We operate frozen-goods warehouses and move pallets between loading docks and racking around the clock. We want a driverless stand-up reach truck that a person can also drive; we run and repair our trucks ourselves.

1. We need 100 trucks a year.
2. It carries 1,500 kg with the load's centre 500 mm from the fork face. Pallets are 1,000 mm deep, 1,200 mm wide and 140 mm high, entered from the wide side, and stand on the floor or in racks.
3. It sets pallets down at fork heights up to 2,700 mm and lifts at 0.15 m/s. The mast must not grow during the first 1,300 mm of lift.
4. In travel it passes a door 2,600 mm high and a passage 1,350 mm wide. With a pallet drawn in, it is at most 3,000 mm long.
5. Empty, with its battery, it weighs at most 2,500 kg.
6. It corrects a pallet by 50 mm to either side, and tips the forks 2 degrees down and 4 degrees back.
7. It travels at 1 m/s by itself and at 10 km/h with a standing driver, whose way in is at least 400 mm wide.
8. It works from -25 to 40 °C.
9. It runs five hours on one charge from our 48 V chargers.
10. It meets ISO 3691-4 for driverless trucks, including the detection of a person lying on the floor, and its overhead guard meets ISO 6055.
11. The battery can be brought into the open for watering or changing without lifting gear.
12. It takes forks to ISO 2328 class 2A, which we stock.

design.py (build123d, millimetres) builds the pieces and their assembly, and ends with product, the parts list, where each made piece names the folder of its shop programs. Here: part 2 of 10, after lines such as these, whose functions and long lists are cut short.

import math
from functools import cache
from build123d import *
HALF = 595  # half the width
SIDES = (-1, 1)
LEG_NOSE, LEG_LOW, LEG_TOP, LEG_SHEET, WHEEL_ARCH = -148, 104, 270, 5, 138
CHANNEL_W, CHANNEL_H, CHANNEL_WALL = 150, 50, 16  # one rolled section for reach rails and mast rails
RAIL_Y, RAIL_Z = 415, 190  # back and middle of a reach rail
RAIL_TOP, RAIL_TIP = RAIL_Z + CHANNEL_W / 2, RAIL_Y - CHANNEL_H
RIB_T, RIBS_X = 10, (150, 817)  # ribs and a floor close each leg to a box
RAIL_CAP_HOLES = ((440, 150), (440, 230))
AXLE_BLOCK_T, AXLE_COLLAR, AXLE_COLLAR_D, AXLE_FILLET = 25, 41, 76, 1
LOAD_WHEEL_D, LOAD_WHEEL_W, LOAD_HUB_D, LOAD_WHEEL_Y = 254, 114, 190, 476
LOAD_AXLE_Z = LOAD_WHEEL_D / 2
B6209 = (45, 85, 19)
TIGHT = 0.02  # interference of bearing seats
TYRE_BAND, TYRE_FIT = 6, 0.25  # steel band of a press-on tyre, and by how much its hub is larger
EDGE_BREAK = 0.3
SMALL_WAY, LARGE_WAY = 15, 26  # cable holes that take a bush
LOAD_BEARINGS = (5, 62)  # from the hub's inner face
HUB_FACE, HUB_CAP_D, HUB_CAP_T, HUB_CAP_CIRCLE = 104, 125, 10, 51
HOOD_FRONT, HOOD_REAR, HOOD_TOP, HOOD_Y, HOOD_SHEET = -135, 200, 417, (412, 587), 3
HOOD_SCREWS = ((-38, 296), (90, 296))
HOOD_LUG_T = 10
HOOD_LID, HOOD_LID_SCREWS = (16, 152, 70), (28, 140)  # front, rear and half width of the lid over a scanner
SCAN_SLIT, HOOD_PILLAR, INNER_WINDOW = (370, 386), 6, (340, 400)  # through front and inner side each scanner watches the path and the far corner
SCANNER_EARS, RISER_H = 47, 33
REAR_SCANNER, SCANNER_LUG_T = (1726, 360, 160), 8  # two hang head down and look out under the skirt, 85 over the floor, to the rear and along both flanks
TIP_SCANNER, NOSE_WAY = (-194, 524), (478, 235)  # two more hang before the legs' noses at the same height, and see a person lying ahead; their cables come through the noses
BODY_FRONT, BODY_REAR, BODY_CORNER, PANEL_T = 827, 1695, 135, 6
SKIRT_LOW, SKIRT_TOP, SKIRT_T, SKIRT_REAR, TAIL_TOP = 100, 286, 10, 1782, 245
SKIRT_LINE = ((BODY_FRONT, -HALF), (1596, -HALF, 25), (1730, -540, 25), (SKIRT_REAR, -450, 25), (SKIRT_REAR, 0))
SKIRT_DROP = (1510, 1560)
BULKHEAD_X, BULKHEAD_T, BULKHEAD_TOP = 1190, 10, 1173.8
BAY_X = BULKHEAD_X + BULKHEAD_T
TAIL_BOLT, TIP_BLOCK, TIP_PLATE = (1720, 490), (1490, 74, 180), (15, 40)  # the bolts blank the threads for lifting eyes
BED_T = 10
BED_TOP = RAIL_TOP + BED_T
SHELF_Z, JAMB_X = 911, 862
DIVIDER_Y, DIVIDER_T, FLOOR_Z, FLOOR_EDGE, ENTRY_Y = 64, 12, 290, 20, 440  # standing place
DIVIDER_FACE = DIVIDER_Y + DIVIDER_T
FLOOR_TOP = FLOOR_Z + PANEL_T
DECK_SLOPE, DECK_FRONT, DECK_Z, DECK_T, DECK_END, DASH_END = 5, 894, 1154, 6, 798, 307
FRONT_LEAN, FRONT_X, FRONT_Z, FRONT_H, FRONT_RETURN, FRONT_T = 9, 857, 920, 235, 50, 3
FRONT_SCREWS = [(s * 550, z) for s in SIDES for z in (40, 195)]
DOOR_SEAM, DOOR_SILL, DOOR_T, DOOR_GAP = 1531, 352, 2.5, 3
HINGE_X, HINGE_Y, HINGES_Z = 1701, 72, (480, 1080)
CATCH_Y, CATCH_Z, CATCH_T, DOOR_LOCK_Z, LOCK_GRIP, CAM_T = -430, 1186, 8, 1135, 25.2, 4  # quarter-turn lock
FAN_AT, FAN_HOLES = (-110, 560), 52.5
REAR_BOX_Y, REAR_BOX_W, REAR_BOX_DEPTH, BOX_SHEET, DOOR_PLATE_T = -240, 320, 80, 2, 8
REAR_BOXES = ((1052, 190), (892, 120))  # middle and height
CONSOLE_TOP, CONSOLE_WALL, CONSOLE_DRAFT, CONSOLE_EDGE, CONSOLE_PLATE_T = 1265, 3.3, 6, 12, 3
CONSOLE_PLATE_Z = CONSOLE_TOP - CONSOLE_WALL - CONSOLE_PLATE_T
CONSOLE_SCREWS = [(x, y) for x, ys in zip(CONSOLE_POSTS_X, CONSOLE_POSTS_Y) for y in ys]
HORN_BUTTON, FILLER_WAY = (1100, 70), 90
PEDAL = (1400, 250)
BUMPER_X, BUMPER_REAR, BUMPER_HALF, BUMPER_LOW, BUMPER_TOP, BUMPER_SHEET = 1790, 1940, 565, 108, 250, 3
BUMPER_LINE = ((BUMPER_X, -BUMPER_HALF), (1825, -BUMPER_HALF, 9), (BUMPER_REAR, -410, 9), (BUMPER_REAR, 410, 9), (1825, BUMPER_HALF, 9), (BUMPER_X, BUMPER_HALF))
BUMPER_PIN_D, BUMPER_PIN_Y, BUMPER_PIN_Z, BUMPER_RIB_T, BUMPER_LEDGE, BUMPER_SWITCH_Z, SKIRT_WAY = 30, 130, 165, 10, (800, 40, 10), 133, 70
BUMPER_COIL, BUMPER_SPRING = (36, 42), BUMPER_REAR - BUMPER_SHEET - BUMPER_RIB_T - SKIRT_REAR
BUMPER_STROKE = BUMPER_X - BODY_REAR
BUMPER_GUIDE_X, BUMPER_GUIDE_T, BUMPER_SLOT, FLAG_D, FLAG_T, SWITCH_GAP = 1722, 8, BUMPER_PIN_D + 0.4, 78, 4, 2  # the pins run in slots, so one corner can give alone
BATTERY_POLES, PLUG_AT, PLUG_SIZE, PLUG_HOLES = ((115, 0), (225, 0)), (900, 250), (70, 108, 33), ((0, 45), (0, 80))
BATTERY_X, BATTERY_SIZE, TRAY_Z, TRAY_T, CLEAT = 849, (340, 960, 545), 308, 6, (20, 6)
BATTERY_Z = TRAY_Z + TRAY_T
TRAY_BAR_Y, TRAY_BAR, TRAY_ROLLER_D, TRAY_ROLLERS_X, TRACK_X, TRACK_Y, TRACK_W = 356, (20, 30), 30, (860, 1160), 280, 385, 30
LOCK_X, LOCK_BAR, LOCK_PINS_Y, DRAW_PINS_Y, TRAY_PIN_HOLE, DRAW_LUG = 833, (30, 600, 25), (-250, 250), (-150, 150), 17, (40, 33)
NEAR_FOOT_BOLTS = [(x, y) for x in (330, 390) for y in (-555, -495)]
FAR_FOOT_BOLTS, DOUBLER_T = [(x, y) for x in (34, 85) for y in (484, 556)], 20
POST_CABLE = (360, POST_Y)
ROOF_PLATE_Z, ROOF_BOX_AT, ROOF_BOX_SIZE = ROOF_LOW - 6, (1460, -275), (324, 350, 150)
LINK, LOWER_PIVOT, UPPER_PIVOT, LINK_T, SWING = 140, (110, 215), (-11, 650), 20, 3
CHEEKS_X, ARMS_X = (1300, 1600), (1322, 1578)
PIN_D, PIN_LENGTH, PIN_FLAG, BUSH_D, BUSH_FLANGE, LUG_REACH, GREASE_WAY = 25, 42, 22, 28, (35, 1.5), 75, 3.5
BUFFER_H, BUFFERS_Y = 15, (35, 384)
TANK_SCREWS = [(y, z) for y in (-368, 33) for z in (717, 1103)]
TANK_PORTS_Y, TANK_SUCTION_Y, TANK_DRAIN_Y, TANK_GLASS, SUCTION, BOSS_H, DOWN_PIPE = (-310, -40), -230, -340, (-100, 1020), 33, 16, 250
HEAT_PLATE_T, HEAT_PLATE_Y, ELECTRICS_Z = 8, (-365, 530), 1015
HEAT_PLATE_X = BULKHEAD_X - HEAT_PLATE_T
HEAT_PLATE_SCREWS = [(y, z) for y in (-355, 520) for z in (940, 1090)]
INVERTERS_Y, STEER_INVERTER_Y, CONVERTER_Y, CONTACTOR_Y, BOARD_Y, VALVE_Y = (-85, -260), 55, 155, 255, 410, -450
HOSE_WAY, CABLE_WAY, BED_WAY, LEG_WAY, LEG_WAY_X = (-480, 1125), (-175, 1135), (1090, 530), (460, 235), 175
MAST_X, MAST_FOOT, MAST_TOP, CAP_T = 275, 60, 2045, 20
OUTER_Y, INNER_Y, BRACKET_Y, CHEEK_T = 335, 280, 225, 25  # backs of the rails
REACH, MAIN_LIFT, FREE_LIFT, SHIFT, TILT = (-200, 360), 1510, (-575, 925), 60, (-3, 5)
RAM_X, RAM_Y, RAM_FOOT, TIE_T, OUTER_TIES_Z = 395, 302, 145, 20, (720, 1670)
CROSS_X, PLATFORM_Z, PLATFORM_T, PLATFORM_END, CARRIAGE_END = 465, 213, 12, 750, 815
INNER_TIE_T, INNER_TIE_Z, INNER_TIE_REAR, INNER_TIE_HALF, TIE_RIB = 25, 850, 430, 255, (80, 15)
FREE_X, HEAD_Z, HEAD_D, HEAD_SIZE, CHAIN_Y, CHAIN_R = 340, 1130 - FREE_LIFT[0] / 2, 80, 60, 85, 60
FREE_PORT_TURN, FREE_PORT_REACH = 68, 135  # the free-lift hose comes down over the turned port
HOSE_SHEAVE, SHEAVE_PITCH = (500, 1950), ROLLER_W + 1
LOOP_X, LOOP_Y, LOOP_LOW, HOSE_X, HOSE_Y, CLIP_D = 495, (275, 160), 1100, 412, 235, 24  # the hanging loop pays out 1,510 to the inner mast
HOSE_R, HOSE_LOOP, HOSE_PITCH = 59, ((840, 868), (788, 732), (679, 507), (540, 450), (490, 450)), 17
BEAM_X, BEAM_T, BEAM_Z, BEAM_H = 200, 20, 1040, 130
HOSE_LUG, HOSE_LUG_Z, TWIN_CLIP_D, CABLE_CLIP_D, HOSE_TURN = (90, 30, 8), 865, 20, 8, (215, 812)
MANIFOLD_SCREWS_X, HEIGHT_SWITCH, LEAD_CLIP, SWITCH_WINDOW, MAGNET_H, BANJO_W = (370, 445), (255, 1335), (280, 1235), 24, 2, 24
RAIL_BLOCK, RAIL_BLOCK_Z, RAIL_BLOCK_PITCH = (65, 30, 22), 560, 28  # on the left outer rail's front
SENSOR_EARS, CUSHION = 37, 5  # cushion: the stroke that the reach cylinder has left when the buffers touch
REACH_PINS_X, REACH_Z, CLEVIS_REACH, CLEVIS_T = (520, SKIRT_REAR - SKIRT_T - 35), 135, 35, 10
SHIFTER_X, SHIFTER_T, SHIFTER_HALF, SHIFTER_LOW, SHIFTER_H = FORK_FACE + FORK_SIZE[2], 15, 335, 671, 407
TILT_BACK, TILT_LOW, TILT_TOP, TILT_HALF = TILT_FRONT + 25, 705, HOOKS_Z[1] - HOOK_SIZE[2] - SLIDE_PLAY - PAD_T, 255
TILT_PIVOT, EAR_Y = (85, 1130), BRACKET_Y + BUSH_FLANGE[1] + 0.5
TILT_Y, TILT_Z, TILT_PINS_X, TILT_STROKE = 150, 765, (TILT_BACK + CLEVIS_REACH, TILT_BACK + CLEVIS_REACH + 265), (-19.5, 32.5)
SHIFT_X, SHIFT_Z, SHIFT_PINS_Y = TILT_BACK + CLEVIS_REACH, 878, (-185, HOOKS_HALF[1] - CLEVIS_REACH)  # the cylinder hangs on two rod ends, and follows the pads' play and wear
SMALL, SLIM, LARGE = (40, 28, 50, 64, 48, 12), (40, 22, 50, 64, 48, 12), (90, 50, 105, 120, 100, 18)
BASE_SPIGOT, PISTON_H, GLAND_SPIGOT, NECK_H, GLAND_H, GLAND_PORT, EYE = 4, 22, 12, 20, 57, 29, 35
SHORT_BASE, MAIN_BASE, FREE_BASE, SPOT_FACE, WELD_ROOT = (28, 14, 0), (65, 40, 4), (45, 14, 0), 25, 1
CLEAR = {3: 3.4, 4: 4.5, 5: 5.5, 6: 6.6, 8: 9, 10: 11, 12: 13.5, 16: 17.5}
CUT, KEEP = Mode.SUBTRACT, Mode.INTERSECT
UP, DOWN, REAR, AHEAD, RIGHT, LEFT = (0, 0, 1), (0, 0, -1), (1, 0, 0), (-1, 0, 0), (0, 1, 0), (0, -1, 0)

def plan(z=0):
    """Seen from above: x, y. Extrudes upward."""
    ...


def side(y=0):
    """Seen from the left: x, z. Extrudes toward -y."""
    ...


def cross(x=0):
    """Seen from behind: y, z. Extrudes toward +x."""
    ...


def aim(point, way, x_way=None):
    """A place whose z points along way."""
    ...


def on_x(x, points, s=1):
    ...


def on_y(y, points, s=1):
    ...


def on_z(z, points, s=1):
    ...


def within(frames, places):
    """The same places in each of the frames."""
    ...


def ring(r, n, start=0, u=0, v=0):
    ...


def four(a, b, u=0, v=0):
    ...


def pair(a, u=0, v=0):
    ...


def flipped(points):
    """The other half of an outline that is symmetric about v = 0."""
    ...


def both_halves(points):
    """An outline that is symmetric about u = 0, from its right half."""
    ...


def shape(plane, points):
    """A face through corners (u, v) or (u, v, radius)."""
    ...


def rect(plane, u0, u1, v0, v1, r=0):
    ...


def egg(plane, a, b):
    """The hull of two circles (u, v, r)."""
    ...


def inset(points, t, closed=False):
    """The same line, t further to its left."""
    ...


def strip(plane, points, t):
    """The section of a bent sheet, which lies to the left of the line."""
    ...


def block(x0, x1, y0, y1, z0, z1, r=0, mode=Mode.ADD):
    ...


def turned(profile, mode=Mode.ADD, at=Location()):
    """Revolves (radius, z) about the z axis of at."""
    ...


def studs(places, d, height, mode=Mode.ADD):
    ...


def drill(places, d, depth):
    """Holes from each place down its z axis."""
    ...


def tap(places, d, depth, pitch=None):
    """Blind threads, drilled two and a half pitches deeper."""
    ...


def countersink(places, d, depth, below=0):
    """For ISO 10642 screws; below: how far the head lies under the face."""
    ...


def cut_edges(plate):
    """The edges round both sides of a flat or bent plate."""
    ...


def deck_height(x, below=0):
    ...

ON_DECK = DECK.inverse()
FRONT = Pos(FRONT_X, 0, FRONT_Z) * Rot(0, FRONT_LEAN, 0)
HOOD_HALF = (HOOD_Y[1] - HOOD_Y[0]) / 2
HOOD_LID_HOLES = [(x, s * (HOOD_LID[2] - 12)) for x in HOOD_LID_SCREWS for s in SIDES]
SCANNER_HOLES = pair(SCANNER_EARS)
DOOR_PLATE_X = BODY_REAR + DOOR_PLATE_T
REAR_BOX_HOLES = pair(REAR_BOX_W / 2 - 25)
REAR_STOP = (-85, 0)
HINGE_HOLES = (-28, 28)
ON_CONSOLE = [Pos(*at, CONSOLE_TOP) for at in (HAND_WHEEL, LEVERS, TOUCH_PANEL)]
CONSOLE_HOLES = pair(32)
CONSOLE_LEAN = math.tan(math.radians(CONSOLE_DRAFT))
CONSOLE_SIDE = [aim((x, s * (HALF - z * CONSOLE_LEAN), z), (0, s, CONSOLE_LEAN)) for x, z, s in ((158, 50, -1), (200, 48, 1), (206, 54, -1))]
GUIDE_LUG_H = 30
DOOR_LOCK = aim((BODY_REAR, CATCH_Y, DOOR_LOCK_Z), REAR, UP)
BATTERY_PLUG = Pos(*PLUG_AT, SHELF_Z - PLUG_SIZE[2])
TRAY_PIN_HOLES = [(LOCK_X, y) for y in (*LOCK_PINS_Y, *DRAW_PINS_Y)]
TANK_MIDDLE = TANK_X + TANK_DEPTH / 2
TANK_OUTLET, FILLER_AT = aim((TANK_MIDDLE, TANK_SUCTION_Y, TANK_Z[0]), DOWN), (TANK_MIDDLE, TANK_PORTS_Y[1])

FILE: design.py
# Draw-wire sensors for reach, main lift, free lift and side shift, and the tilt sensor
REACH_WIRE, LIFT_WIRE, FREE_WIRE, SHIFT_WIRE = (-150, 150), (455, 0), (320, 160), (32, 960)
SENSORS = [aim((BULKHEAD_X, *REACH_WIRE), AHEAD), aim((*LIFT_WIRE, OUTER_TIES_Z[0] + TIE_T), UP, RIGHT), aim((FREE_WIRE[0], BRACKET_Y - CHEEK_T, 900), LEFT, UP),
           aim((TILT_BACK, 130, SHIFT_WIRE[1]), REAR), aim((TILT_BACK, -130, SHIFT_WIRE[1]), REAR)]
WIRE_ENDS = [aim((CROSS_X + 20, *REACH_WIRE), REAR), *on_z(MAST_TOP - CAP_T, [LIFT_WIRE, FREE_WIRE], -1), *on_y(SHIFTER_HALF - 15, [SHIFT_WIRE], -1)]
# Clips hold the hoses under the mast's cap, on the inner tie and on the lift bracket; the hose runs along their y.
CAP_CLIPS = [aim((HOSE_X + HOSE_R - 8, s * LOOP_Y[1], MAST_TOP - CAP_T), DOWN, (0, s, 0)) for s in SIDES]
TIE_CLIPS = [aim((HOSE_X, s * (HOSE_Y + CHAIN_Y + SHEAVE_PITCH) / 2, INNER_TIE_Z + INNER_TIE_T), UP, AHEAD) for s in SIDES]
BRACKET_CLIPS = [aim((FREE_X - HOSE_R + d / 2 + 2, s * (CHAIN_Y + SHEAVE_PITCH), HOSE_LUG_Z), AHEAD, (0, s, 0)) for s, d in zip(SIDES, (TWIN_CLIP_D, CABLE_CLIP_D))]
CLIP_SCREW = Pos(CLIP_D, 0, 0)
RAIL_BLOCK_AT = aim((MAST_X - CHANNEL_W / 2, CHANNEL_H / 2 - OUTER_Y, RAIL_BLOCK_Z), AHEAD, UP)
RAIL_BLOCK_HOLES = on_z(RAIL_BLOCK[2], pair(RAIL_BLOCK_PITCH / 2))
SWITCH_CLIP = aim((LEAD_CLIP[0], -OUTER_Y, LEAD_CLIP[1]), LEFT)
SENSOR_HOLES = on_z(0, pair(SENSOR_EARS))
# Flanged units: width, height and depth, and their places
INVERTER, STEER_INVERTER, CONVERTER, CONTACTOR, VALVE = (165, 170, 75), (95, 150, 55), (85, 150, 45), (95, 150, 70), (140, 140, 95)
COMPUTER, SAFETY_UNIT, RADIO, SELECTOR = (220, 150, 60), (130, 90, 55), (150, 120, 45), (170, 100, 50)
ON_HEAT_PLATE = lambda y: aim((HEAT_PLATE_X, y, ELECTRICS_Z), AHEAD)
ELECTRICS = [*((INVERTER, ON_HEAT_PLATE(y)) for y in INVERTERS_Y), (STEER_INVERTER, ON_HEAT_PLATE(STEER_INVERTER_Y)), (CONVERTER, ON_HEAT_PLATE(CONVERTER_Y)), (CONTACTOR, ON_HEAT_PLATE(CONTACTOR_Y))]
VALVE_AT = aim((BULKHEAD_X, VALVE_Y, ELECTRICS_Z), AHEAD)
DOOR_UNITS = [(COMPUTER, aim((DOOR_PLATE_X, REAR_BOX_Y, REAR_BOXES[0][0]), REAR)), (SAFETY_UNIT, aim((DOOR_PLATE_X, REAR_BOX_Y + 35, REAR_BOXES[1][0]), REAR))]
RADIO_AT = aim((ROOF_BOX_AT[0], ROOF_BOX_AT[1] + 30, ROOF_PLATE_Z), DOWN)
SELECTOR_AT = aim((BEAM_X + BEAM_T, 0, BEAM_Z), REAR)
DOOR_CABLES = [(REAR_BOX_Y - 132, REAR_BOXES[0][0] + 50), (REAR_BOX_Y - 50, REAR_BOXES[1][0] + 30)]
FLANGE_T = 6


def unit_holes(units, z=0):
    return [p for size, at in units for p in within(at, on_z(z, four(size[0] / 2 - 9, size[1] / 2 - 9)))]


def clevis(point, foot, way=RIGHT):
    """The two lugs of a pin that runs along way; foot: the way from the pin to what they are welded to."""
    return [aim(Vector(point) + Vector(way) * s * (11 + CLEVIS_T / 2), way, foot) for s in SIDES]


def clevis_pin(point, foot, s, way=RIGHT):
    return aim(Vector(point) + Vector(way) * s * PIN_LENGTH / 2, tuple(Vector(way) * s), foot)


class Ram:
    """A cylinder: its sizes, the place of its base (ports toward x), its stroke, how far it is out, and the span from base to rod end."""

    def __init__(self, size, at, stroke, out, span, base=SHORT_BASE):
        self.size, self.at, (height, port, spot_depth) = size, at, base
        self.barrel = BASE_SPIGOT + PISTON_H + stroke + GLAND_SPIGOT
        self.rod = span - height - BASE_SPIGOT - out - PISTON_H
        self.tube, self.head = at * Pos(0, 0, height), at * Pos(0, 0, height + self.barrel)
        self.piston, self.tip = at * Pos(0, 0, height + BASE_SPIGOT + out), at * Pos(0, 0, span)
        self.ports = [at * aim((size[2] / 2 - spot_depth, 0, port), REAR), self.head * aim((size[3] / 2, 0, GLAND_PORT), REAR)]


REACH_RAM = Ram(SMALL, aim((REACH_PINS_X[1] - EYE, 0, REACH_Z), AHEAD, LEFT), REACH[1] - REACH[0] + CUSHION, REACH[1] + CUSHION, REACH_PINS_X[1] - REACH_PINS_X[0] - 2 * EYE)
MAIN_RAMS = [Ram(SMALL, Pos(RAM_X, s * RAM_Y, RAM_FOOT), MAIN_LIFT, 0, MAST_TOP - CAP_T - RAM_FOOT, MAIN_BASE) for s in SIDES]
FREE_RAM = Ram(LARGE, Pos(FREE_X, 0, MAST_FOOT + INNER_TIE_T) * Rot(0, 0, FREE_PORT_TURN), (FREE_LIFT[1] - FREE_LIFT[0]) / 2, -FREE_LIFT[0] / 2, HEAD_Z - HEAD_SIZE / 2 - MAST_FOOT - INNER_TIE_T, FREE_BASE)
TILT_RAMS = [Ram(SMALL, aim((TILT_PINS_X[1] - EYE, s * TILT_Y, TILT_Z), AHEAD, UP), TILT_STROKE[1] - TILT_STROKE[0], -TILT_STROKE[0], TILT_PINS_X[1] - TILT_PINS_X[0] - 2 * EYE) for s in SIDES]
SHIFT_RAM = Ram(SLIM, aim((SHIFT_X, SHIFT_PINS_Y[0] + EYE, SHIFT_Z), RIGHT), 2 * SHIFT, SHIFT, SHIFT_PINS_Y[1] - SHIFT_PINS_Y[0] - 2 * EYE)
SHIFT_EYES = [((SHIFT_X, y, SHIFT_Z), foot) for y, foot in zip(SHIFT_PINS_Y, (AHEAD, RIGHT))]
SHIFT_PINS = [clevis_pin(*eye, 1, UP) for eye in SHIFT_EYES]
LINK_PINS = lambda pivots: [aim((x + s * LINK_T / 2, y, z), (s, 0, 0), UP) for y, z in pivots for x, s in zip(ARMS_X, (1, -1))]
TILT_PIVOT_PINS = [aim((TILT_PIVOT[0], s * (EAR_Y + LINK_T), TILT_PIVOT[1]), (0, s, 0), DOWN) for s in SIDES]
PIN_SCREW = Pos(PIN_FLAG, 0, 6)
PIN_NIPPLE = Pos(0, 0, 6)
PIN_PROFILE = [(0, -PIN_LENGTH), (PIN_D / 2 - 1.02, -PIN_LENGTH), (PIN_D / 2 - 0.02, 1 - PIN_LENGTH), (PIN_D / 2 - 0.02, 0), (29, 0), (29, 5), (28, 6), (0, 6)]
LINK_BUSHES = lambda pivots: [aim((x + s * LINK_T / 2, y, z), (s, 0, 0)) for y, z in pivots for x, s in zip(CHEEKS_X, (1, -1))]


# ---------------------------------------------------------------- legs
@cache
def make_channel(length):
    """Rolled channel along x, its back on z = 0."""
    with BuildPart() as p:
        block(0, length, -CHANNEL_W / 2, CHANNEL_W / 2, 0, CHANNEL_H)
        block(0, length, CHANNEL_WALL - CHANNEL_W / 2, CHANNEL_W / 2 - CHANNEL_WALL, CHANNEL_WALL, CHANNEL_H, mode=CUT)
    return p.part


@cache
def make_reach_rail():
    with BuildPart() as p:
        add(make_channel(BULKHEAD_X - LEG_NOSE))
    return p.part


@cache
def make_leg_shell(s, dressed=True):
    """Top and outer wall of the left (-1) or right (1) leg."""
    with BuildPart() as p:
        extrude(strip(cross(LEG_NOSE), [(s * y, z, *r) for y, z, *r in ((HALF, LEG_LOW), (HALF, LEG_TOP, 2 * LEG_SHEET), (RAIL_TIP, LEG_TOP))][::s], LEG_SHEET), BODY_FRONT - LEG_NOSE)
        drill([aim((0, s * HALF, LOAD_AXLE_Z), (0, s, 0))], 2 * WHEEL_ARCH, LEG_SHEET)
        block(-40, 40, s * (HALF - 12), s * HALF, LEG_TOP - 12, LEG_TOP, mode=CUT)  # the arch runs out through the bend
        if dressed:
            chamfer(cut_edges(p.part), EDGE_BREAK)
        drill(on_z(LEG_TOP, [(LEG_WAY_X, s * LEG_WAY[0])]), SMALL_WAY, LEG_SHEET)
    return p.part


@cache
def make_leg_floor():
    """It lies between the ribs; the scanner's cable is threaded through its opening, which also drains the leg."""
    with BuildPart() as p:
        half = (HALF - LEG_SHEET - RAIL_Y) / 2
        block(RIBS_X[0] + RIB_T, RIBS_X[1], -half, half, 0, LEG_SHEET)
        block(LEG_WAY_X + 10, LEG_WAY_X + 80, -50, 50, 0, LEG_SHEET, 25, CUT)
    return p.part


@cache
def make_leg_rib():
    """Closes the leg between rail and shell; the scanners' cables pass through it."""
    with BuildPart() as p:
        extrude(shape(cross(), [(RAIL_Y, LEG_LOW), (HALF - LEG_SHEET, LEG_LOW), (HALF - LEG_SHEET, RAIL_TOP, 6), (RAIL_Y, RAIL_TOP)]), RIB_T)
        drill(on_x(RIB_T, [LEG_WAY]), SMALL_WAY, RIB_T)
    return p.part


@cache
def make_leg_nose():
    with BuildPart() as p:
        extrude(shape(cross(), [(RAIL_Y, LEG_LOW), (HALF - LEG_SHEET, LEG_LOW), (HALF - LEG_SHEET, RAIL_TOP, 6), (RAIL_Y, RAIL_TOP)]), RIB_T)
        drill(on_x(RIB_T, RAIL_CAP_HOLES), 10, RIB_T)
        drill(on_x(RIB_T, [NOSE_WAY]), SMALL_WAY, RIB_T)
    return p.part


@cache
def make_rail_cap():
    """Keeps the reach rollers in the rail."""
    with BuildPart() as p:
        extrude(rect(cross(), RAIL_TIP, 460, RAIL_Z - CHANNEL_W / 2, RAIL_TOP, 6), RIB_T)
        drill(on_x(RIB_T, RAIL_CAP_HOLES), CLEAR[10], RIB_T)
    return p.part


@cache
def make_axle_block():
    with BuildPart() as p:
        extrude(shape(side(AXLE_BLOCK_T / 2), [(-120, 125), (-55, 78, 30), (55, 78, 30), (150, 125), (150, 255), (-120, 255)]), AXLE_BLOCK_T)
        drill(on_y(AXLE_BLOCK_T / 2, [(0, LOAD_AXLE_Z)]), B6209[0] + 0.4, AXLE_BLOCK_T)
    return p.part


@cache
def make_stub_axle():
    """z = 0 is the hub's inner face; the thread is M45 x 1.5. The wide collar keeps the weld's stress low."""
    with BuildPart() as p:
        seat, end, r, collar = LOAD_BEARINGS[0], LOAD_BEARINGS[1] + B6209[2], B6209[0] / 2, AXLE_COLLAR_D / 2
        root = seat - AXLE_COLLAR
        turned([(0, root - 24), (r - 1, root - 24), (r, root - 23), (r, root), (collar, root), (collar, -12), (28, -2), (28, seat), (r, seat, AXLE_FILLET), (r, end - 3), (r - 1.5, end - 3), (r - 1.5, end), (r, end),
                (r, end + 12), (r - 1.5, end + 13.5), (0, end + 13.5)])
    return p.part


@cache
def make_spacer(bore, outside, length):
    with BuildPart() as p:
        turned([(bore / 2, 0), (outside / 2, 0), (outside / 2, length), (bore / 2, length)])
    return p.part


@cache
def make_load_hub():
    with BuildPart() as p:
        r, seat = (LOAD_HUB_D + TYRE_FIT) / 2, (B6209[1] - TIGHT) / 2
        turned([(38, 0), (r - 2, 0), (r, 2), (r, LOAD_WHEEL_W - 2), (r - 2, LOAD_WHEEL_W), (88, LOAD_WHEEL_W), (78, HUB_FACE), (seat + 1, HUB_FACE), (seat, HUB_FACE - 1), (seat, LOAD_BEARINGS[0]), (38, LOAD_BEARINGS[0])])
        tap(on_z(HUB_FACE, ring(HUB_CAP_CIRCLE, 3)), 6, 13)
    return p.part


@cache
def make_hub_cap():
    """Its spigot holds the outer bearing."""
    with BuildPart() as p:
        r, low, spigot = HUB_CAP_D / 2, LOAD_BEARINGS[1] + B6209[2] - HUB_FACE, B6209[1] / 2 - 0.1
        turned([(0, 0), (spigot - 6, 0), (spigot - 6, low), (spigot - 1, low), (spigot, low + 1), (spigot, 0), (r, 0), (r, HUB_CAP_T - 3), (r - 3, HUB_CAP_T), (0, HUB_CAP_T)])
        countersink(on_z(HUB_CAP_T, ring(HUB_CAP_CIRCLE, 3)), 6, HUB_CAP_T)
    return p.part


@cache
def make_tyre_band(width, bore):
    """Drawn as it sits, stretched over its hub."""
    with BuildPart() as p:
        add(make_spacer(bore + TYRE_FIT - 0.08, bore + 2 * TYRE_BAND, width))
    return p.part


@cache
def make_tyre(d, width, bore):
    """The tread of a press-on tyre, bonded to its steel band."""
    with BuildPart() as p:
        r = bore / 2 + TYRE_BAND
        turned([(r, 0), (d / 2 - 3, 0, 6), (d / 2, 12, 20), (d / 2, width - 12, 20), (d / 2 - 3, width, 6), (r, width)])
    return p.part


@cache
def make_hood():
    """Front, roof and back of a scanner housing."""
    with BuildPart() as p:
        half = HOOD_HALF - HOOD_SHEET
        extrude(strip(side(half), [(HOOD_REAR, LEG_TOP), (HOOD_REAR, 345, 6), (160, HOOD_TOP, 6), (HOOD_FRONT, HOOD_TOP, 6), (HOOD_FRONT, LEG_TOP)], HOOD_SHEET), 2 * half)
        extrude(rect(cross(HOOD_FRONT), HOOD_PILLAR - half, half - HOOD_PILLAR, *SCAN_SLIT, 4), HOOD_SHEET, mode=CUT)
        block(HOOD_LID_SCREWS[0] + 12, HOOD_LID_SCREWS[1] - 12, 12 - HOOD_LID[2], HOOD_LID[2] - 12, HOOD_TOP - HOOD_SHEET, HOOD_TOP, 10, CUT)
        drill(on_z(HOOD_TOP, HOOD_LID_HOLES), 4, HOOD_SHEET)
        drill(on_x(HOOD_FRONT, [(0, HOOD_SCREWS[0][1])], -1), CLEAR[8], HOOD_SHEET)
    return p.part


@cache
def make_hood_lid():
    """It comes off to wipe the scanner's window."""
    with BuildPart() as p:
        block(*HOOD_LID[:2], -HOOD_LID[2], HOOD_LID[2], HOOD_TOP, HOOD_TOP + HOOD_SHEET, 6)
        drill(on_z(HOOD_TOP + HOOD_SHEET, HOOD_LID_HOLES), CLEAR[4], HOOD_SHEET)
    return p.part


@cache
def make_hood_front_lug():
    with BuildPart() as p:
        extrude(rect(cross(HOOD_FRONT + HOOD_SHEET), -20, 20, LEG_TOP, 312, 3), HOOD_LUG_T)
        drill(on_x(HOOD_FRONT + HOOD_SHEET, [(0, HOOD_SCREWS[0][1])], -1), 8, HOOD_LUG_T)
    return p.part


@cache
def make_hood_side(slit):
    with BuildPart() as p:
        extrude(shape(side(HOOD_SHEET / 2), [(HOOD_REAR, LEG_TOP), (HOOD_REAR, 345, 6), (160, HOOD_TOP, 6), (HOOD_FRONT, HOOD_TOP, 6), (HOOD_FRONT, LEG_TOP)]), HOOD_SHEET)
        drill(on_y(HOOD_SHEET / 2, HOOD_SCREWS), CLEAR[8], HOOD_SHEET)
        if slit:
            extrude([rect(side(HOOD_SHEET / 2), *HOOD_LID[:2], *SCAN_SLIT, 4), rect(side(HOOD_SHEET / 2), 85, 135, 330, 342, 4)], HOOD_SHEET, mode=CUT)
        else:
            extrude(rect(side(HOOD_SHEET / 2), HOOD_FRONT - 20, HOOD_LID[1], *INNER_WINDOW, 10), HOOD_SHEET, mode=CUT)
    return p.part


@cache
def make_hood_lug():
    with BuildPart() as p:
        extrude(rect(side(HOOD_LUG_T / 2), -60, 112, LEG_TOP, 312, 3), HOOD_LUG_T)
        drill(on_y(HOOD_LUG_T / 2, HOOD_SCREWS), 8, HOOD_LUG_T)
    return p.part


@cache
def make_scanner_riser():
    with BuildPart() as p:
        block(-60, 60, -20, 20, 0, RISER_H)
        tap(on_z(RISER_H, SCANNER_HOLES), 5, 12)
    return p.part


# ---------------------------------------------------------------- body
@cache
def make_skirt(s):
    """Left (-1) or right (1) half."""
    with BuildPart() as p:
        extrude(strip(plan(SKIRT_LOW), SKIRT_LINE if s < 0 else flipped(SKIRT_LINE), SKIRT_T), SKIRT_TOP - SKIRT_LOW)
        extrude(shape(side(HALF), [(SKIRT_DROP[0], SKIRT_TOP), (SKIRT_DROP[1], TAIL_TOP), (SKIRT_REAR, TAIL_TOP), (SKIRT_REAR, SKIRT_TOP)]), 2 * HALF, mode=CUT)
        extrude(egg(cross(SKIRT_REAR - SKIRT_T), *((s * BUMPER_PIN_Y + k, BUMPER_PIN_Z, BUMPER_SLOT / 2) for k in (-2, 2))), SKIRT_T, mode=CUT)
        drill(on_x(SKIRT_REAR, [(s * BUMPER_PIN_Y, BUMPER_SWITCH_Z)]), 12, SKIRT_T)
        drill(on_x(SKIRT_REAR, [(s * SKIRT_WAY, BUMPER_PIN_Z)]), SMALL_WAY, SKIRT_T)
    return p.part


@cache
def make_tail_plate():
    with BuildPart() as p:
        inner = [(x, y, r[0] + 1) if r else (x, y) for x, y, *r in inset(SKIRT_LINE, SKIRT_T)[1:4]]
        half = [(1682, -445), (1565, -555), (1565, SKIRT_T - HALF), *inner]
        extrude(shape(plan(TAIL_TOP - 20), half + flipped(half)), 20)
        drill(on_z(TAIL_TOP, [(TAIL_BOLT[0], s * TAIL_BOLT[1]) for s in SIDES]), 12, 20)
    return p.part


@cache
def make_bulkhead():
    with BuildPart() as p:
        half = [(40, LEG_LOW), (HALF - SKIRT_T, LEG_LOW), (HALF - SKIRT_T, SKIRT_TOP), (HALF - PANEL_T, SKIRT_TOP), (HALF - PANEL_T, BULKHEAD_TOP)]
        extrude(shape(cross(BULKHEAD_X), both_halves([(40, 180, 20), *half])), BULKHEAD_T)
        extrude([rect(cross(BULKHEAD_X), y - w, y + w, z - 24, z + 24, 20) for (y, z), w in ((HOSE_WAY, 70), (CABLE_WAY, 85))], BULKHEAD_T, mode=CUT)
        drill(on_x(BAY_X, [*TANK_SCREWS, *HEAT_PLATE_SCREWS, *pair(OUTER_Y + CHEEK_T / 2, 0, RAIL_Z)]), 8, BULKHEAD_T)
        drill([*unit_holes([(VALVE, VALVE_AT)]), *within(SENSORS[0], SENSOR_HOLES)], 6, BULKHEAD_T)
    return p.part


@cache
def make_battery_bed():
    """Its tongue takes the tray's pins; in the inner holes they pass through its notches."""
    with BuildPart() as p:
        block(BODY_FRONT, BULKHEAD_X, SKIRT_T - HALF, HALF - SKIRT_T, RAIL_TOP, BED_TOP)
        block(LOCK_X - 21, BODY_FRONT + 20, LOCK_PINS_Y[0] - 30, LOCK_PINS_Y[1] + 30, RAIL_TOP, BED_TOP, 10)
        drill(on_z(BED_TOP, [(LOCK_X, y) for y in LOCK_PINS_Y]), TRAY_PIN_HOLE, BED_T)
        extrude([rect(plan(RAIL_TOP), LOCK_X - 40, LOCK_X + 14, y - 12, y + 12, 10) for y in DRAW_PINS_Y], BED_T, mode=CUT)
        drill(on_z(BED_TOP, [(BED_WAY[0], s * BED_WAY[1]) for s in SIDES]), 60, BED_T)
    return p.part


@cache
def make_tray_plate():
    with BuildPart() as p:
        front, edge = LOCK_X - LOCK_BAR[0] / 2, BATTERY_SIZE[1] / 2 + 1 + CLEAT[1]
        half = [(front, -LOCK_BAR[1] / 2), (BATTERY_X - 6, -LOCK_BAR[1] / 2, 6), (BATTERY_X - 6, -edge, 6), (BATTERY_X + BATTERY_SIZE[0], -edge, 6)]
        extrude(shape(plan(TRAY_Z), half + flipped(half)), TRAY_T)
        drill(on_z(BATTERY_Z, TRAY_PIN_HOLES), TRAY_PIN_HOLE, TRAY_T)
    return p.part


@cache
def make_tray_bar():
    """Under the tray; two rollers screw into it, M12 x 1.5."""
    with BuildPart() as p:
        block(BATTERY_X - 6, BATTERY_X + BATTERY_SIZE[0], -TRAY_BAR[0] / 2, TRAY_BAR[0] / 2, TRAY_Z - TRAY_BAR[1], TRAY_Z)
        drill(on_y(TRAY_BAR[0] / 2, [(x, BED_TOP + TRAY_ROLLER_D / 2) for x in TRAY_ROLLERS_X]), 12, TRAY_BAR[0])
    return p.part


@cache
def make_battery_lock():
    """Across the tray's front; the battery stands behind it, and the pins drop through it."""
    with BuildPart() as p:
        width, length, height = LOCK_BAR
        block(LOCK_X - width / 2, LOCK_X + width / 2, -length / 2, length / 2, 0, height)
        drill(on_z(height, TRAY_PIN_HOLES), TRAY_PIN_HOLE, height)
    return p.part


@cache
def make_scanner_lug():
    """Inside the skirt, or on a leg's nose; z = 0 is its underside, and z points down."""
    with BuildPart() as p:
        block(-60, 60, -26, SKIRT_REAR - SKIRT_T - REAR_SCANNER[0], -SCANNER_LUG_T, 0, 3)
        drill(on_z(0, SCANNER_HOLES), 5, SCANNER_LUG_T)
    return p.part


@cache
def make_side_panel(s, dressed=True):
    """The left one runs on under the door; the right one wraps round under the floor, and leaves a way in 465 wide."""
    with BuildPart() as p:
        line = [(BODY_FRONT, -HALF), (BODY_REAR, -HALF, BODY_CORNER), (BODY_REAR, DIVIDER_FACE if s < 0 else -ENTRY_Y)]
        extrude(strip(plan(TAIL_TOP), line if s < 0 else flipped(line), PANEL_T), 1000)
        shoulder = BODY_REAR - BODY_CORNER - 5
        upper = [(DOOR_SILL, BODY_REAR), (DOOR_SILL, DOOR_SEAM), (deck_height(DOOR_SEAM), DOOR_SEAM)] if s < 0 else [(FLOOR_TOP, BODY_REAR), (FLOOR_TOP, shoulder), (deck_height(shoulder), shoulder)]
        extrude(shape(side(HALF), [(BODY_FRONT, SKIRT_TOP), (SKIRT_DROP[0], SKIRT_TOP), (SKIRT_DROP[1], TAIL_TOP), (BODY_REAR, TAIL_TOP), *((x, z) for z, x in upper),
                                   (DECK_FRONT, DECK_Z), (FRONT_X + 1, FRONT_Z), (853, 712)]), 2 * HALF, mode=KEEP)
        extrude(FRONT * rect(side(HALF), -50, FRONT_RETURN + 1, -1, 300), 2 * HALF, mode=CUT)
        if dressed:  # the lower edge lies in the weld to the skirt
            chamfer([e for e in cut_edges(p.part) if e.bounding_box().max.Z > SKIRT_TOP + 1], EDGE_BREAK)
    return p.part


@cache
def make_jamb():
    """Beside the battery; the hoses leave through its notch."""
    with BuildPart() as p:
        extrude(shape(cross(), [(490, BED_TOP), (HALF - SKIRT_T, BED_TOP), (HALF - SKIRT_T, SKIRT_TOP), (HALF - PANEL_T, SKIRT_TOP), (HALF - PANEL_T, SHELF_Z), (570, SHELF_Z), (570, 820, 10), (490, 820)]), PANEL_T)
    return p.part


@cache
def make_shelf():
    """Over the battery."""
    with BuildPart() as p:
        block(JAMB_X, BULKHEAD_X, PANEL_T - HALF, HALF - PANEL_T, SHELF_Z, SHELF_Z + PANEL_T)
        extrude([rect(plan(SHELF_Z), 920, 1120, s * 485, s * 575, 15) for s in SIDES], PANEL_T, mode=CUT)
        drill(within(BATTERY_PLUG, on_z(PLUG_SIZE[2] + PANEL_T, PLUG_HOLES)), 6, PANEL_T)
    return p.part


@cache
def make_floor():
    with BuildPart() as p:
        extrude(shape(plan(FLOOR_Z), [(BAY_X, FLOOR_EDGE), (BODY_REAR - PANEL_T, FLOOR_EDGE), (BODY_REAR - PANEL_T, HALF - PANEL_T, BODY_CORNER - PANEL_T), (BAY_X, HALF - PANEL_T)]), PANEL_T)
        drill(on_z(FLOOR_TOP, [(x, y) for x in ARMS_X for y in BUFFERS_Y]), 8, PANEL_T)
        drill(on_z(FLOOR_TOP, four(66, 41, *PEDAL)), 6, PANEL_T)
    return p.part


@cache
def make_floor_mat():
    with BuildPart() as p:
        extrude(shape(plan(), [(BAY_X + 8, 84, 5), (BODY_REAR - 14, 84, 5), (BODY_REAR - 14, HALF - 14, 121), (BAY_X + 8, HALF - 14, 5)]), 6)
        extrude(rect(plan(), PEDAL[0] - 78, PEDAL[0] + 78, PEDAL[1] - 53, PEDAL[1] + 53, 5), 6, mode=CUT)
    return p.part


@cache
def make_divider():
    """Between drive bay and standing place; it carries the suspension."""
    with BuildPart() as p:
        end = BODY_REAR - PANEL_T
        extrude(shape(side(DIVIDER_FACE), [(BAY_X, FLOOR_TOP), (end, FLOOR_TOP), (end, deck_height(end, DECK_T)), (BAY_X, deck_height(BAY_X, DECK_T))]), DIVIDER_T)
        drill(on_y(DIVIDER_FACE, [(PEDAL[0], FLOOR_TOP + 22)]), SMALL_WAY, DIVIDER_T)
    return p.part


@cache
def make_step_frame():
    """Riser of the step, and the post that the door hangs on."""
    with BuildPart() as p:
        y = DIVIDER_FACE
        extrude(shape(cross(BODY_REAR - PANEL_T), [(y, TAIL_TOP), (ENTRY_Y, TAIL_TOP), (ENTRY_Y, FLOOR_TOP), (y + 48, FLOOR_TOP, 20), (y + 48, 1215, 20), (y, 1215)]), PANEL_T)
        drill(on_x(BODY_REAR, [(HINGE_Y + 30, z + k) for z in HINGES_Z for k in HINGE_HOLES]), 6, PANEL_T)
    return p.part


@cache
def make_deck():
    """Under the console, rising to the rear; filter and filler are reached through it."""
    with BuildPart() as p:
        edge, y = HALF - PANEL_T, DIVIDER_FACE
        extrude(shape(plan(-DECK_T), [(5, -edge, 24), (DECK_END, -edge, 131), (DECK_END, y), (DASH_END, y), (DASH_END, edge), (5, edge, 24)]), DECK_T)
        drill(on_z(0, NEAR_FOOT_BOLTS + FAR_FOOT_BOLTS), CLEAR[12], DECK_T)
        drill(on_z(0, [POST_CABLE]), LARGE_WAY, DECK_T)
        drill(on_z(0, [(TANK_MIDDLE - DECK_FRONT, y) for y in TANK_PORTS_Y]), 110, DECK_T)
        extrude(rect(plan(-DECK_T), 110, 170, -200, 200, 20), DECK_T, mode=CUT)
    return p.part


@cache
def make_doubler(near):
    """Under the deck, welded to it, the side panel and the bulkhead; the screws of a guard's foot pull on it."""
    with BuildPart() as p:
        edge, low = HALF - PANEL_T, -DECK_T - DOUBLER_T
        slope, lean = math.cos(math.radians(DECK_SLOPE)), math.sin(math.radians(DECK_SLOPE))
        front, rear = ((BAY_X - DECK_FRONT - DECK_T * lean) / slope, 440) if near else (16, (BULKHEAD_X - DECK_FRONT + low * lean) / slope)
        extrude(shape(plan(low), [(front, -edge), (rear, -edge), (rear, -450, 20), (front, -450)] if near else [(front, 455, 20), (rear, 455), (rear, edge), (front, edge, 20)]), DOUBLER_T)
        drill(on_z(-DECK_T, NEAR_FOOT_BOLTS if near else FAR_FOOT_BOLTS), CLEAR[12], DOUBLER_T)
        if near:
            drill(on_z(-DECK_T, [POST_CABLE]), LARGE_WAY, DOUBLER_T)
    return p.part


@cache
def make_panel_lug():
    with BuildPart() as p:
        extrude(rect(cross(FRONT_T), -15, 15, -1.3, 232), 8)
        drill(on_x(FRONT_T + 8, [(0, z) for _, z in FRONT_SCREWS[:2]]), 6, 8)
    return p.part


@cache
def make_front_panel():
    with BuildPart() as p:
        extrude(strip(plan(), [(FRONT_RETURN, HALF), (0, HALF, 30), (0, -HALF, 30), (FRONT_RETURN, -HALF)], FRONT_T), FRONT_H)
        drill(on_x(FRONT_T, FRONT_SCREWS), CLEAR[6], FRONT_T)
    return p.part


@cache
def make_console_post(x):
    """Stands upright on the sloping deck."""
    with BuildPart() as p:
        height = CONSOLE_PLATE_Z - deck_height(x)
        studs([Pos(0, 0, -5)], 20, height + 5)
        split(bisect_by=Plane(Rot(0, -DECK_SLOPE, 0)), keep=Keep.TOP)
        tap([Pos(0, 0, height)], 6, 13)
    return p.part

@cache
def make_console_body(wall):
    """The console's outside, or with wall the room inside it and its forming tool."""
    with BuildPart() as p:
        y, r = DIVIDER_FACE + 4, 42
        line = [(-6, -HALF, r), (266, -HALF, r), (266, -452, 16), (428, -452, 16), (428, -HALF, r), (DECK_END + 6, -HALF, BODY_CORNER), (DECK_END + 6, y, r),
                (DASH_END + 4, y, 40), (DASH_END + 4, HALF, r), (110, HALF, r), (110, 458, 16), (-6, 460, r)]
        low, high = -20 if wall else 0.3, 115
        loft([shape(plan(z), inset(line, wall / math.cos(math.radians(CONSOLE_DRAFT)) + z * CONSOLE_LEAN, True)) for z in (low, high)], ruled=True)
        top = lambda x: (CONSOLE_TOP - DECK_Z) / math.cos(math.radians(DECK_SLOPE)) - x * math.tan(math.radians(DECK_SLOPE))
        extrude(shape(side(HALF + 20), [*inset([(900, top(900)), (105, top(105), 60), (-40, 20)], wall), (-40, 150), (900, 150)]), 2 * HALF + 40, mode=CUT)
        crown = Shell(p.faces().filter_by(lambda f: f.normal_at().Z > 0.5))
        fillet([e for e in crown.edges() if sum(e in f.edges() for f in crown.faces()) == 1], CONSOLE_EDGE - wall)
    return p.part


@cache
def make_console_plate():
    """Under the console; it takes the hands' force from the controls to the posts."""
    with BuildPart() as p:
        extrude(shape(plan(CONSOLE_PLATE_Z), [(1050, -445, 10), (1112, -445), (1135, -405), (1335, -405), (1360, -470, 10), (1622, -470, 10), (1622, 2, 10), (1150, 2, 30), (1150, 432, 10), (1050, 432, 10)]), CONSOLE_PLATE_T)
        block(1345, 1560, -320, -60, CONSOLE_PLATE_Z, CONSOLE_TOP, 30, CUT)
        block(FILLER_AT[0] - 55, FILLER_AT[0] + 55, FILLER_AT[1] - 55, FILLER_AT[1] + 100, CONSOLE_PLATE_Z, CONSOLE_TOP, 30, CUT)
        drill(on_z(CONSOLE_TOP, [HORN_BUTTON]), 36, 10)
        drill(on_z(CONSOLE_TOP, CONSOLE_SCREWS), CLEAR[6], 10)
        drill(within(ON_CONSOLE, on_z(0, CONSOLE_HOLES)), CLEAR[5], 10)
        drill(ON_CONSOLE, LARGE_WAY, 10)
    return p.part


@cache
def make_console():
    """One vacuum-formed cover over the dashboard and the drive bay; its wide holes let it shrink in the cold."""
    with BuildPart() as p:
        add(make_console_body(0))
        add(make_console_body(CONSOLE_WALL), mode=CUT)
        drill(within(ON_DECK, on_z(CONSOLE_TOP + 1, CONSOLE_SCREWS)), 13, 6)
        drill(within(ON_DECK, within(ON_CONSOLE, on_z(1, CONSOLE_HOLES))), 9, 6)
        drill(within(ON_DECK, within(ON_CONSOLE, [Pos(0, 0, 1)])), 14, 6)
        drill(within(CONSOLE_SIDE, [Pos(0, 0, 1)]), 22.5, 6)
        drill(within(ON_DECK, on_z(CONSOLE_TOP + 1, [HORN_BUTTON])), 22.5, 6)
        drill(within(ON_DECK, on_z(CONSOLE_TOP + 1, [FILLER_AT])), FILLER_WAY, 6)
    return p.part


@cache
def make_door(dressed=True):
    """It wraps round the left rear corner."""
    with BuildPart() as p:
        extrude(strip(plan(DOOR_SILL + DOOR_GAP), [(DOOR_SEAM + DOOR_GAP, -HALF), (BODY_REAR, -HALF, BODY_CORNER), (BODY_REAR, HINGE_Y - 4)], DOOR_T), 900)
        level = BODY_REAR - DOOR_T - 0.5
        extrude(shape(side(HALF + 5), [(1500, deck_height(1500, 2)), (level, deck_height(level, 2)), (1700, deck_height(level, 2)), (1700, 1300), (1500, 1300)]), 2 * HALF + 10, mode=CUT)
        extrude([rect(cross(BODY_REAR - DOOR_T), y - 42, y + 42, z - 4, z + 4, 3) for y in (FAN_AT[0], -330) for z in range(FAN_AT[1] - 42, FAN_AT[1] + 43, 14)], DOOR_T, mode=CUT)
        if dressed:
            chamfer(cut_edges(p.part), EDGE_BREAK)
        drill(on_x(BODY_REAR, four(FAN_HOLES, FAN_HOLES, *FAN_AT)), CLEAR[4], DOOR_T)
        drill(on_x(BODY_REAR, [(HINGE_Y - 30, z + k) for z in HINGES_Z for k in HINGE_HOLES]), CLEAR[6], DOOR_T)
        drill(on_x(BODY_REAR, DOOR_CABLES), LARGE_WAY, DOOR_T)
        drill([DOOR_LOCK], 22.5, DOOR_T)
    return p.part


@cache
def make_hinge_pad():
    """Nut plate inside the door."""
    with BuildPart() as p:
        extrude(rect(cross(-PANEL_T), -14, 14, -45, 45, 4), PANEL_T)
        drill(on_x(0, [(0, k) for k in HINGE_HOLES]), 6, PANEL_T)
    return p.part


@cache
def make_door_plate():
    """Carries the two rear boxes."""
    with BuildPart() as p:
        (z1, h1), (z0, h0) = REAR_BOXES
        extrude(rect(cross(BODY_REAR), REAR_BOX_Y - REAR_BOX_W / 2, REAR_BOX_Y + REAR_BOX_W / 2, z0 - h0 / 2, z1 + h1 / 2, 3), DOOR_PLATE_T)
        drill(on_x(DOOR_PLATE_X, [(REAR_BOX_Y + u, z) for u, _ in REAR_BOX_HOLES for z, _ in REAR_BOXES]), 6, DOOR_PLATE_T)
        drill(unit_holes(DOOR_UNITS), 5, DOOR_PLATE_T)
        drill(on_x(DOOR_PLATE_X, DOOR_CABLES), SMALL_WAY, DOOR_PLATE_T)
    return p.part


@cache
def make_tray(length, width, depth, dressed):
    """A folded lid, open toward +z."""
    with BuildPart() as p:
        t, a, b, top = BOX_SHEET, length / 2, width / 2, depth + BOX_SHEET
        extrude(strip(side(b - 3 * t), [(-a, top), (-a, 0, 2 * t), (a, 0, 2 * t), (a, top)], t), width - 6 * t)
        extrude(strip(cross(3 * t - a), [(-b, top), (-b, 0, 2 * t), (b, 0, 2 * t), (b, top)], t), length - 6 * t)
        block(2 * t - a, a - 2 * t, 3 * t - b, b - 3 * t, 0, t)
        for s in SIDES:
            block(s * (a - t), s * a, t + 0.5 - b, b - t - 0.5, 4 * t, top)
            block(t - a, a - t, s * (b - t), s * b, 4 * t, top)
        if dressed:  # all but the inside of the corners
            chamfer([e for e in cut_edges(p.part) for x, y, z in [e.center()] if not 5 * t < z < top - t or abs(x) > a - t / 2 or abs(y) > b - t / 2], EDGE_BREAK)
    return p.part


@cache
def make_computer_box(dressed=True):
    with BuildPart() as p:
        add(make_tray(REAR_BOX_W, REAR_BOXES[0][1], REAR_BOX_DEPTH, dressed))
        drill(on_z(BOX_SHEET, REAR_BOX_HOLES), CLEAR[6], BOX_SHEET)
    return p.part


@cache
def make_safety_box(dressed=True):
    with BuildPart() as p:
        add(make_tray(REAR_BOX_W, REAR_BOXES[1][1], REAR_BOX_DEPTH, dressed))
        drill(on_z(BOX_SHEET, REAR_BOX_HOLES), CLEAR[6], BOX_SHEET)
        drill(on_z(BOX_SHEET, [REAR_STOP]), 22.5, BOX_SHEET)
    return p.part


@cache
def make_catch_lug():
    """Hangs under the deck; the door shuts on its buffer, and the lock's cam turns in behind it."""
    with BuildPart() as p:
        extrude(shape(cross(), [(-20, -20, 8), (20, -20, 8), (20, 29.8), (-20, 29.8)]), CATCH_T)
        drill(on_x(CATCH_T, [(0, 0)]), 8, CATCH_T)
    return p.part


@cache
def make_reach_lug():
    """Between skirt and tail plate; the reach cylinder hangs on two."""
    with BuildPart() as p:
        x, pin = SKIRT_REAR - SKIRT_T, REACH_PINS_X[1]
        extrude(shape(side(CLEVIS_T / 2), [(x, REACH_Z - 30), (x, TAIL_TOP - 20), (pin - 51, TAIL_TOP - 20), (pin - 28, REACH_Z + 35), (pin - 28, REACH_Z - 26, 25)]), CLEVIS_T)
        drill(on_y(CLEVIS_T / 2, [(pin, REACH_Z)]), PIN_D, CLEVIS_T)
        drill(on_y(CLEVIS_T / 2, [(pin + PIN_FLAG, REACH_Z)]), 6, CLEVIS_T)
    return p.part


@cache
def make_tip_block():
    """The jack stands under it, and it catches a corner that drops off an edge. It points at the rear scanner, which sees only its edge."""
    with BuildPart() as p:
        t, depth = TIP_PLATE
        along, across = REAR_SCANNER[0] - TIP_BLOCK[0], HALF - SKIRT_T - REAR_SCANNER[1]
        half, lean = t / 2 * math.hypot(along, across) / across, depth * along / across
        extrude(shape(plan(TIP_BLOCK[1]), [(-half, 0), (half, 0), (lean + half, -depth), (lean - half, -depth)]), TIP_BLOCK[2] - TIP_BLOCK[1])
    return p.part


@cache
def make_guide_lug():
    """Under the left rail; it holds the sensor across the track, near the floor and clear of the frame's steel."""
    with BuildPart() as p:
        block(-50, 50, -20, 20, -GUIDE_LUG_H, 0)
        tap(SENSOR_HOLES, 6, 13)
    return p.part


@cache
def make_bumper_shell():
    with BuildPart() as p:
        extrude(strip(plan(BUMPER_LOW), BUMPER_LINE, BUMPER_SHEET), BUMPER_TOP - BUMPER_SHEET - BUMPER_LOW)
    return p.part


@cache
def make_bumper_top():
    """Its two notches pass the tail bolts' heads."""
    with BuildPart() as p:
        extrude(shape(plan(BUMPER_TOP - BUMPER_SHEET), BUMPER_LINE), BUMPER_SHEET)
        extrude([egg(plan(BUMPER_TOP - BUMPER_SHEET), *((TAIL_BOLT[0] + x, s * TAIL_BOLT[1], 14) for x in (0, BUMPER_STROKE))) for s in SIDES], BUMPER_SHEET, mode=CUT)
    return p.part


@cache
def make_bumper_pin():
    """Slides in the skirt and its guide; z = 0 is the skirt's outer face. Its M12 end takes the flag and its nut."""
    with BuildPart() as p:
        end, stop, r = BUMPER_SPRING + BUMPER_RIB_T - 5, BUMPER_GUIDE_X - SKIRT_REAR, BUMPER_PIN_D / 2
        turned([(0, stop - 18), (5, stop - 18), (6, stop - 17), (6, stop - 4), (4.6, stop - 4), (4.6, stop), (r, stop), (r, end), (0, end)])
    return p.part
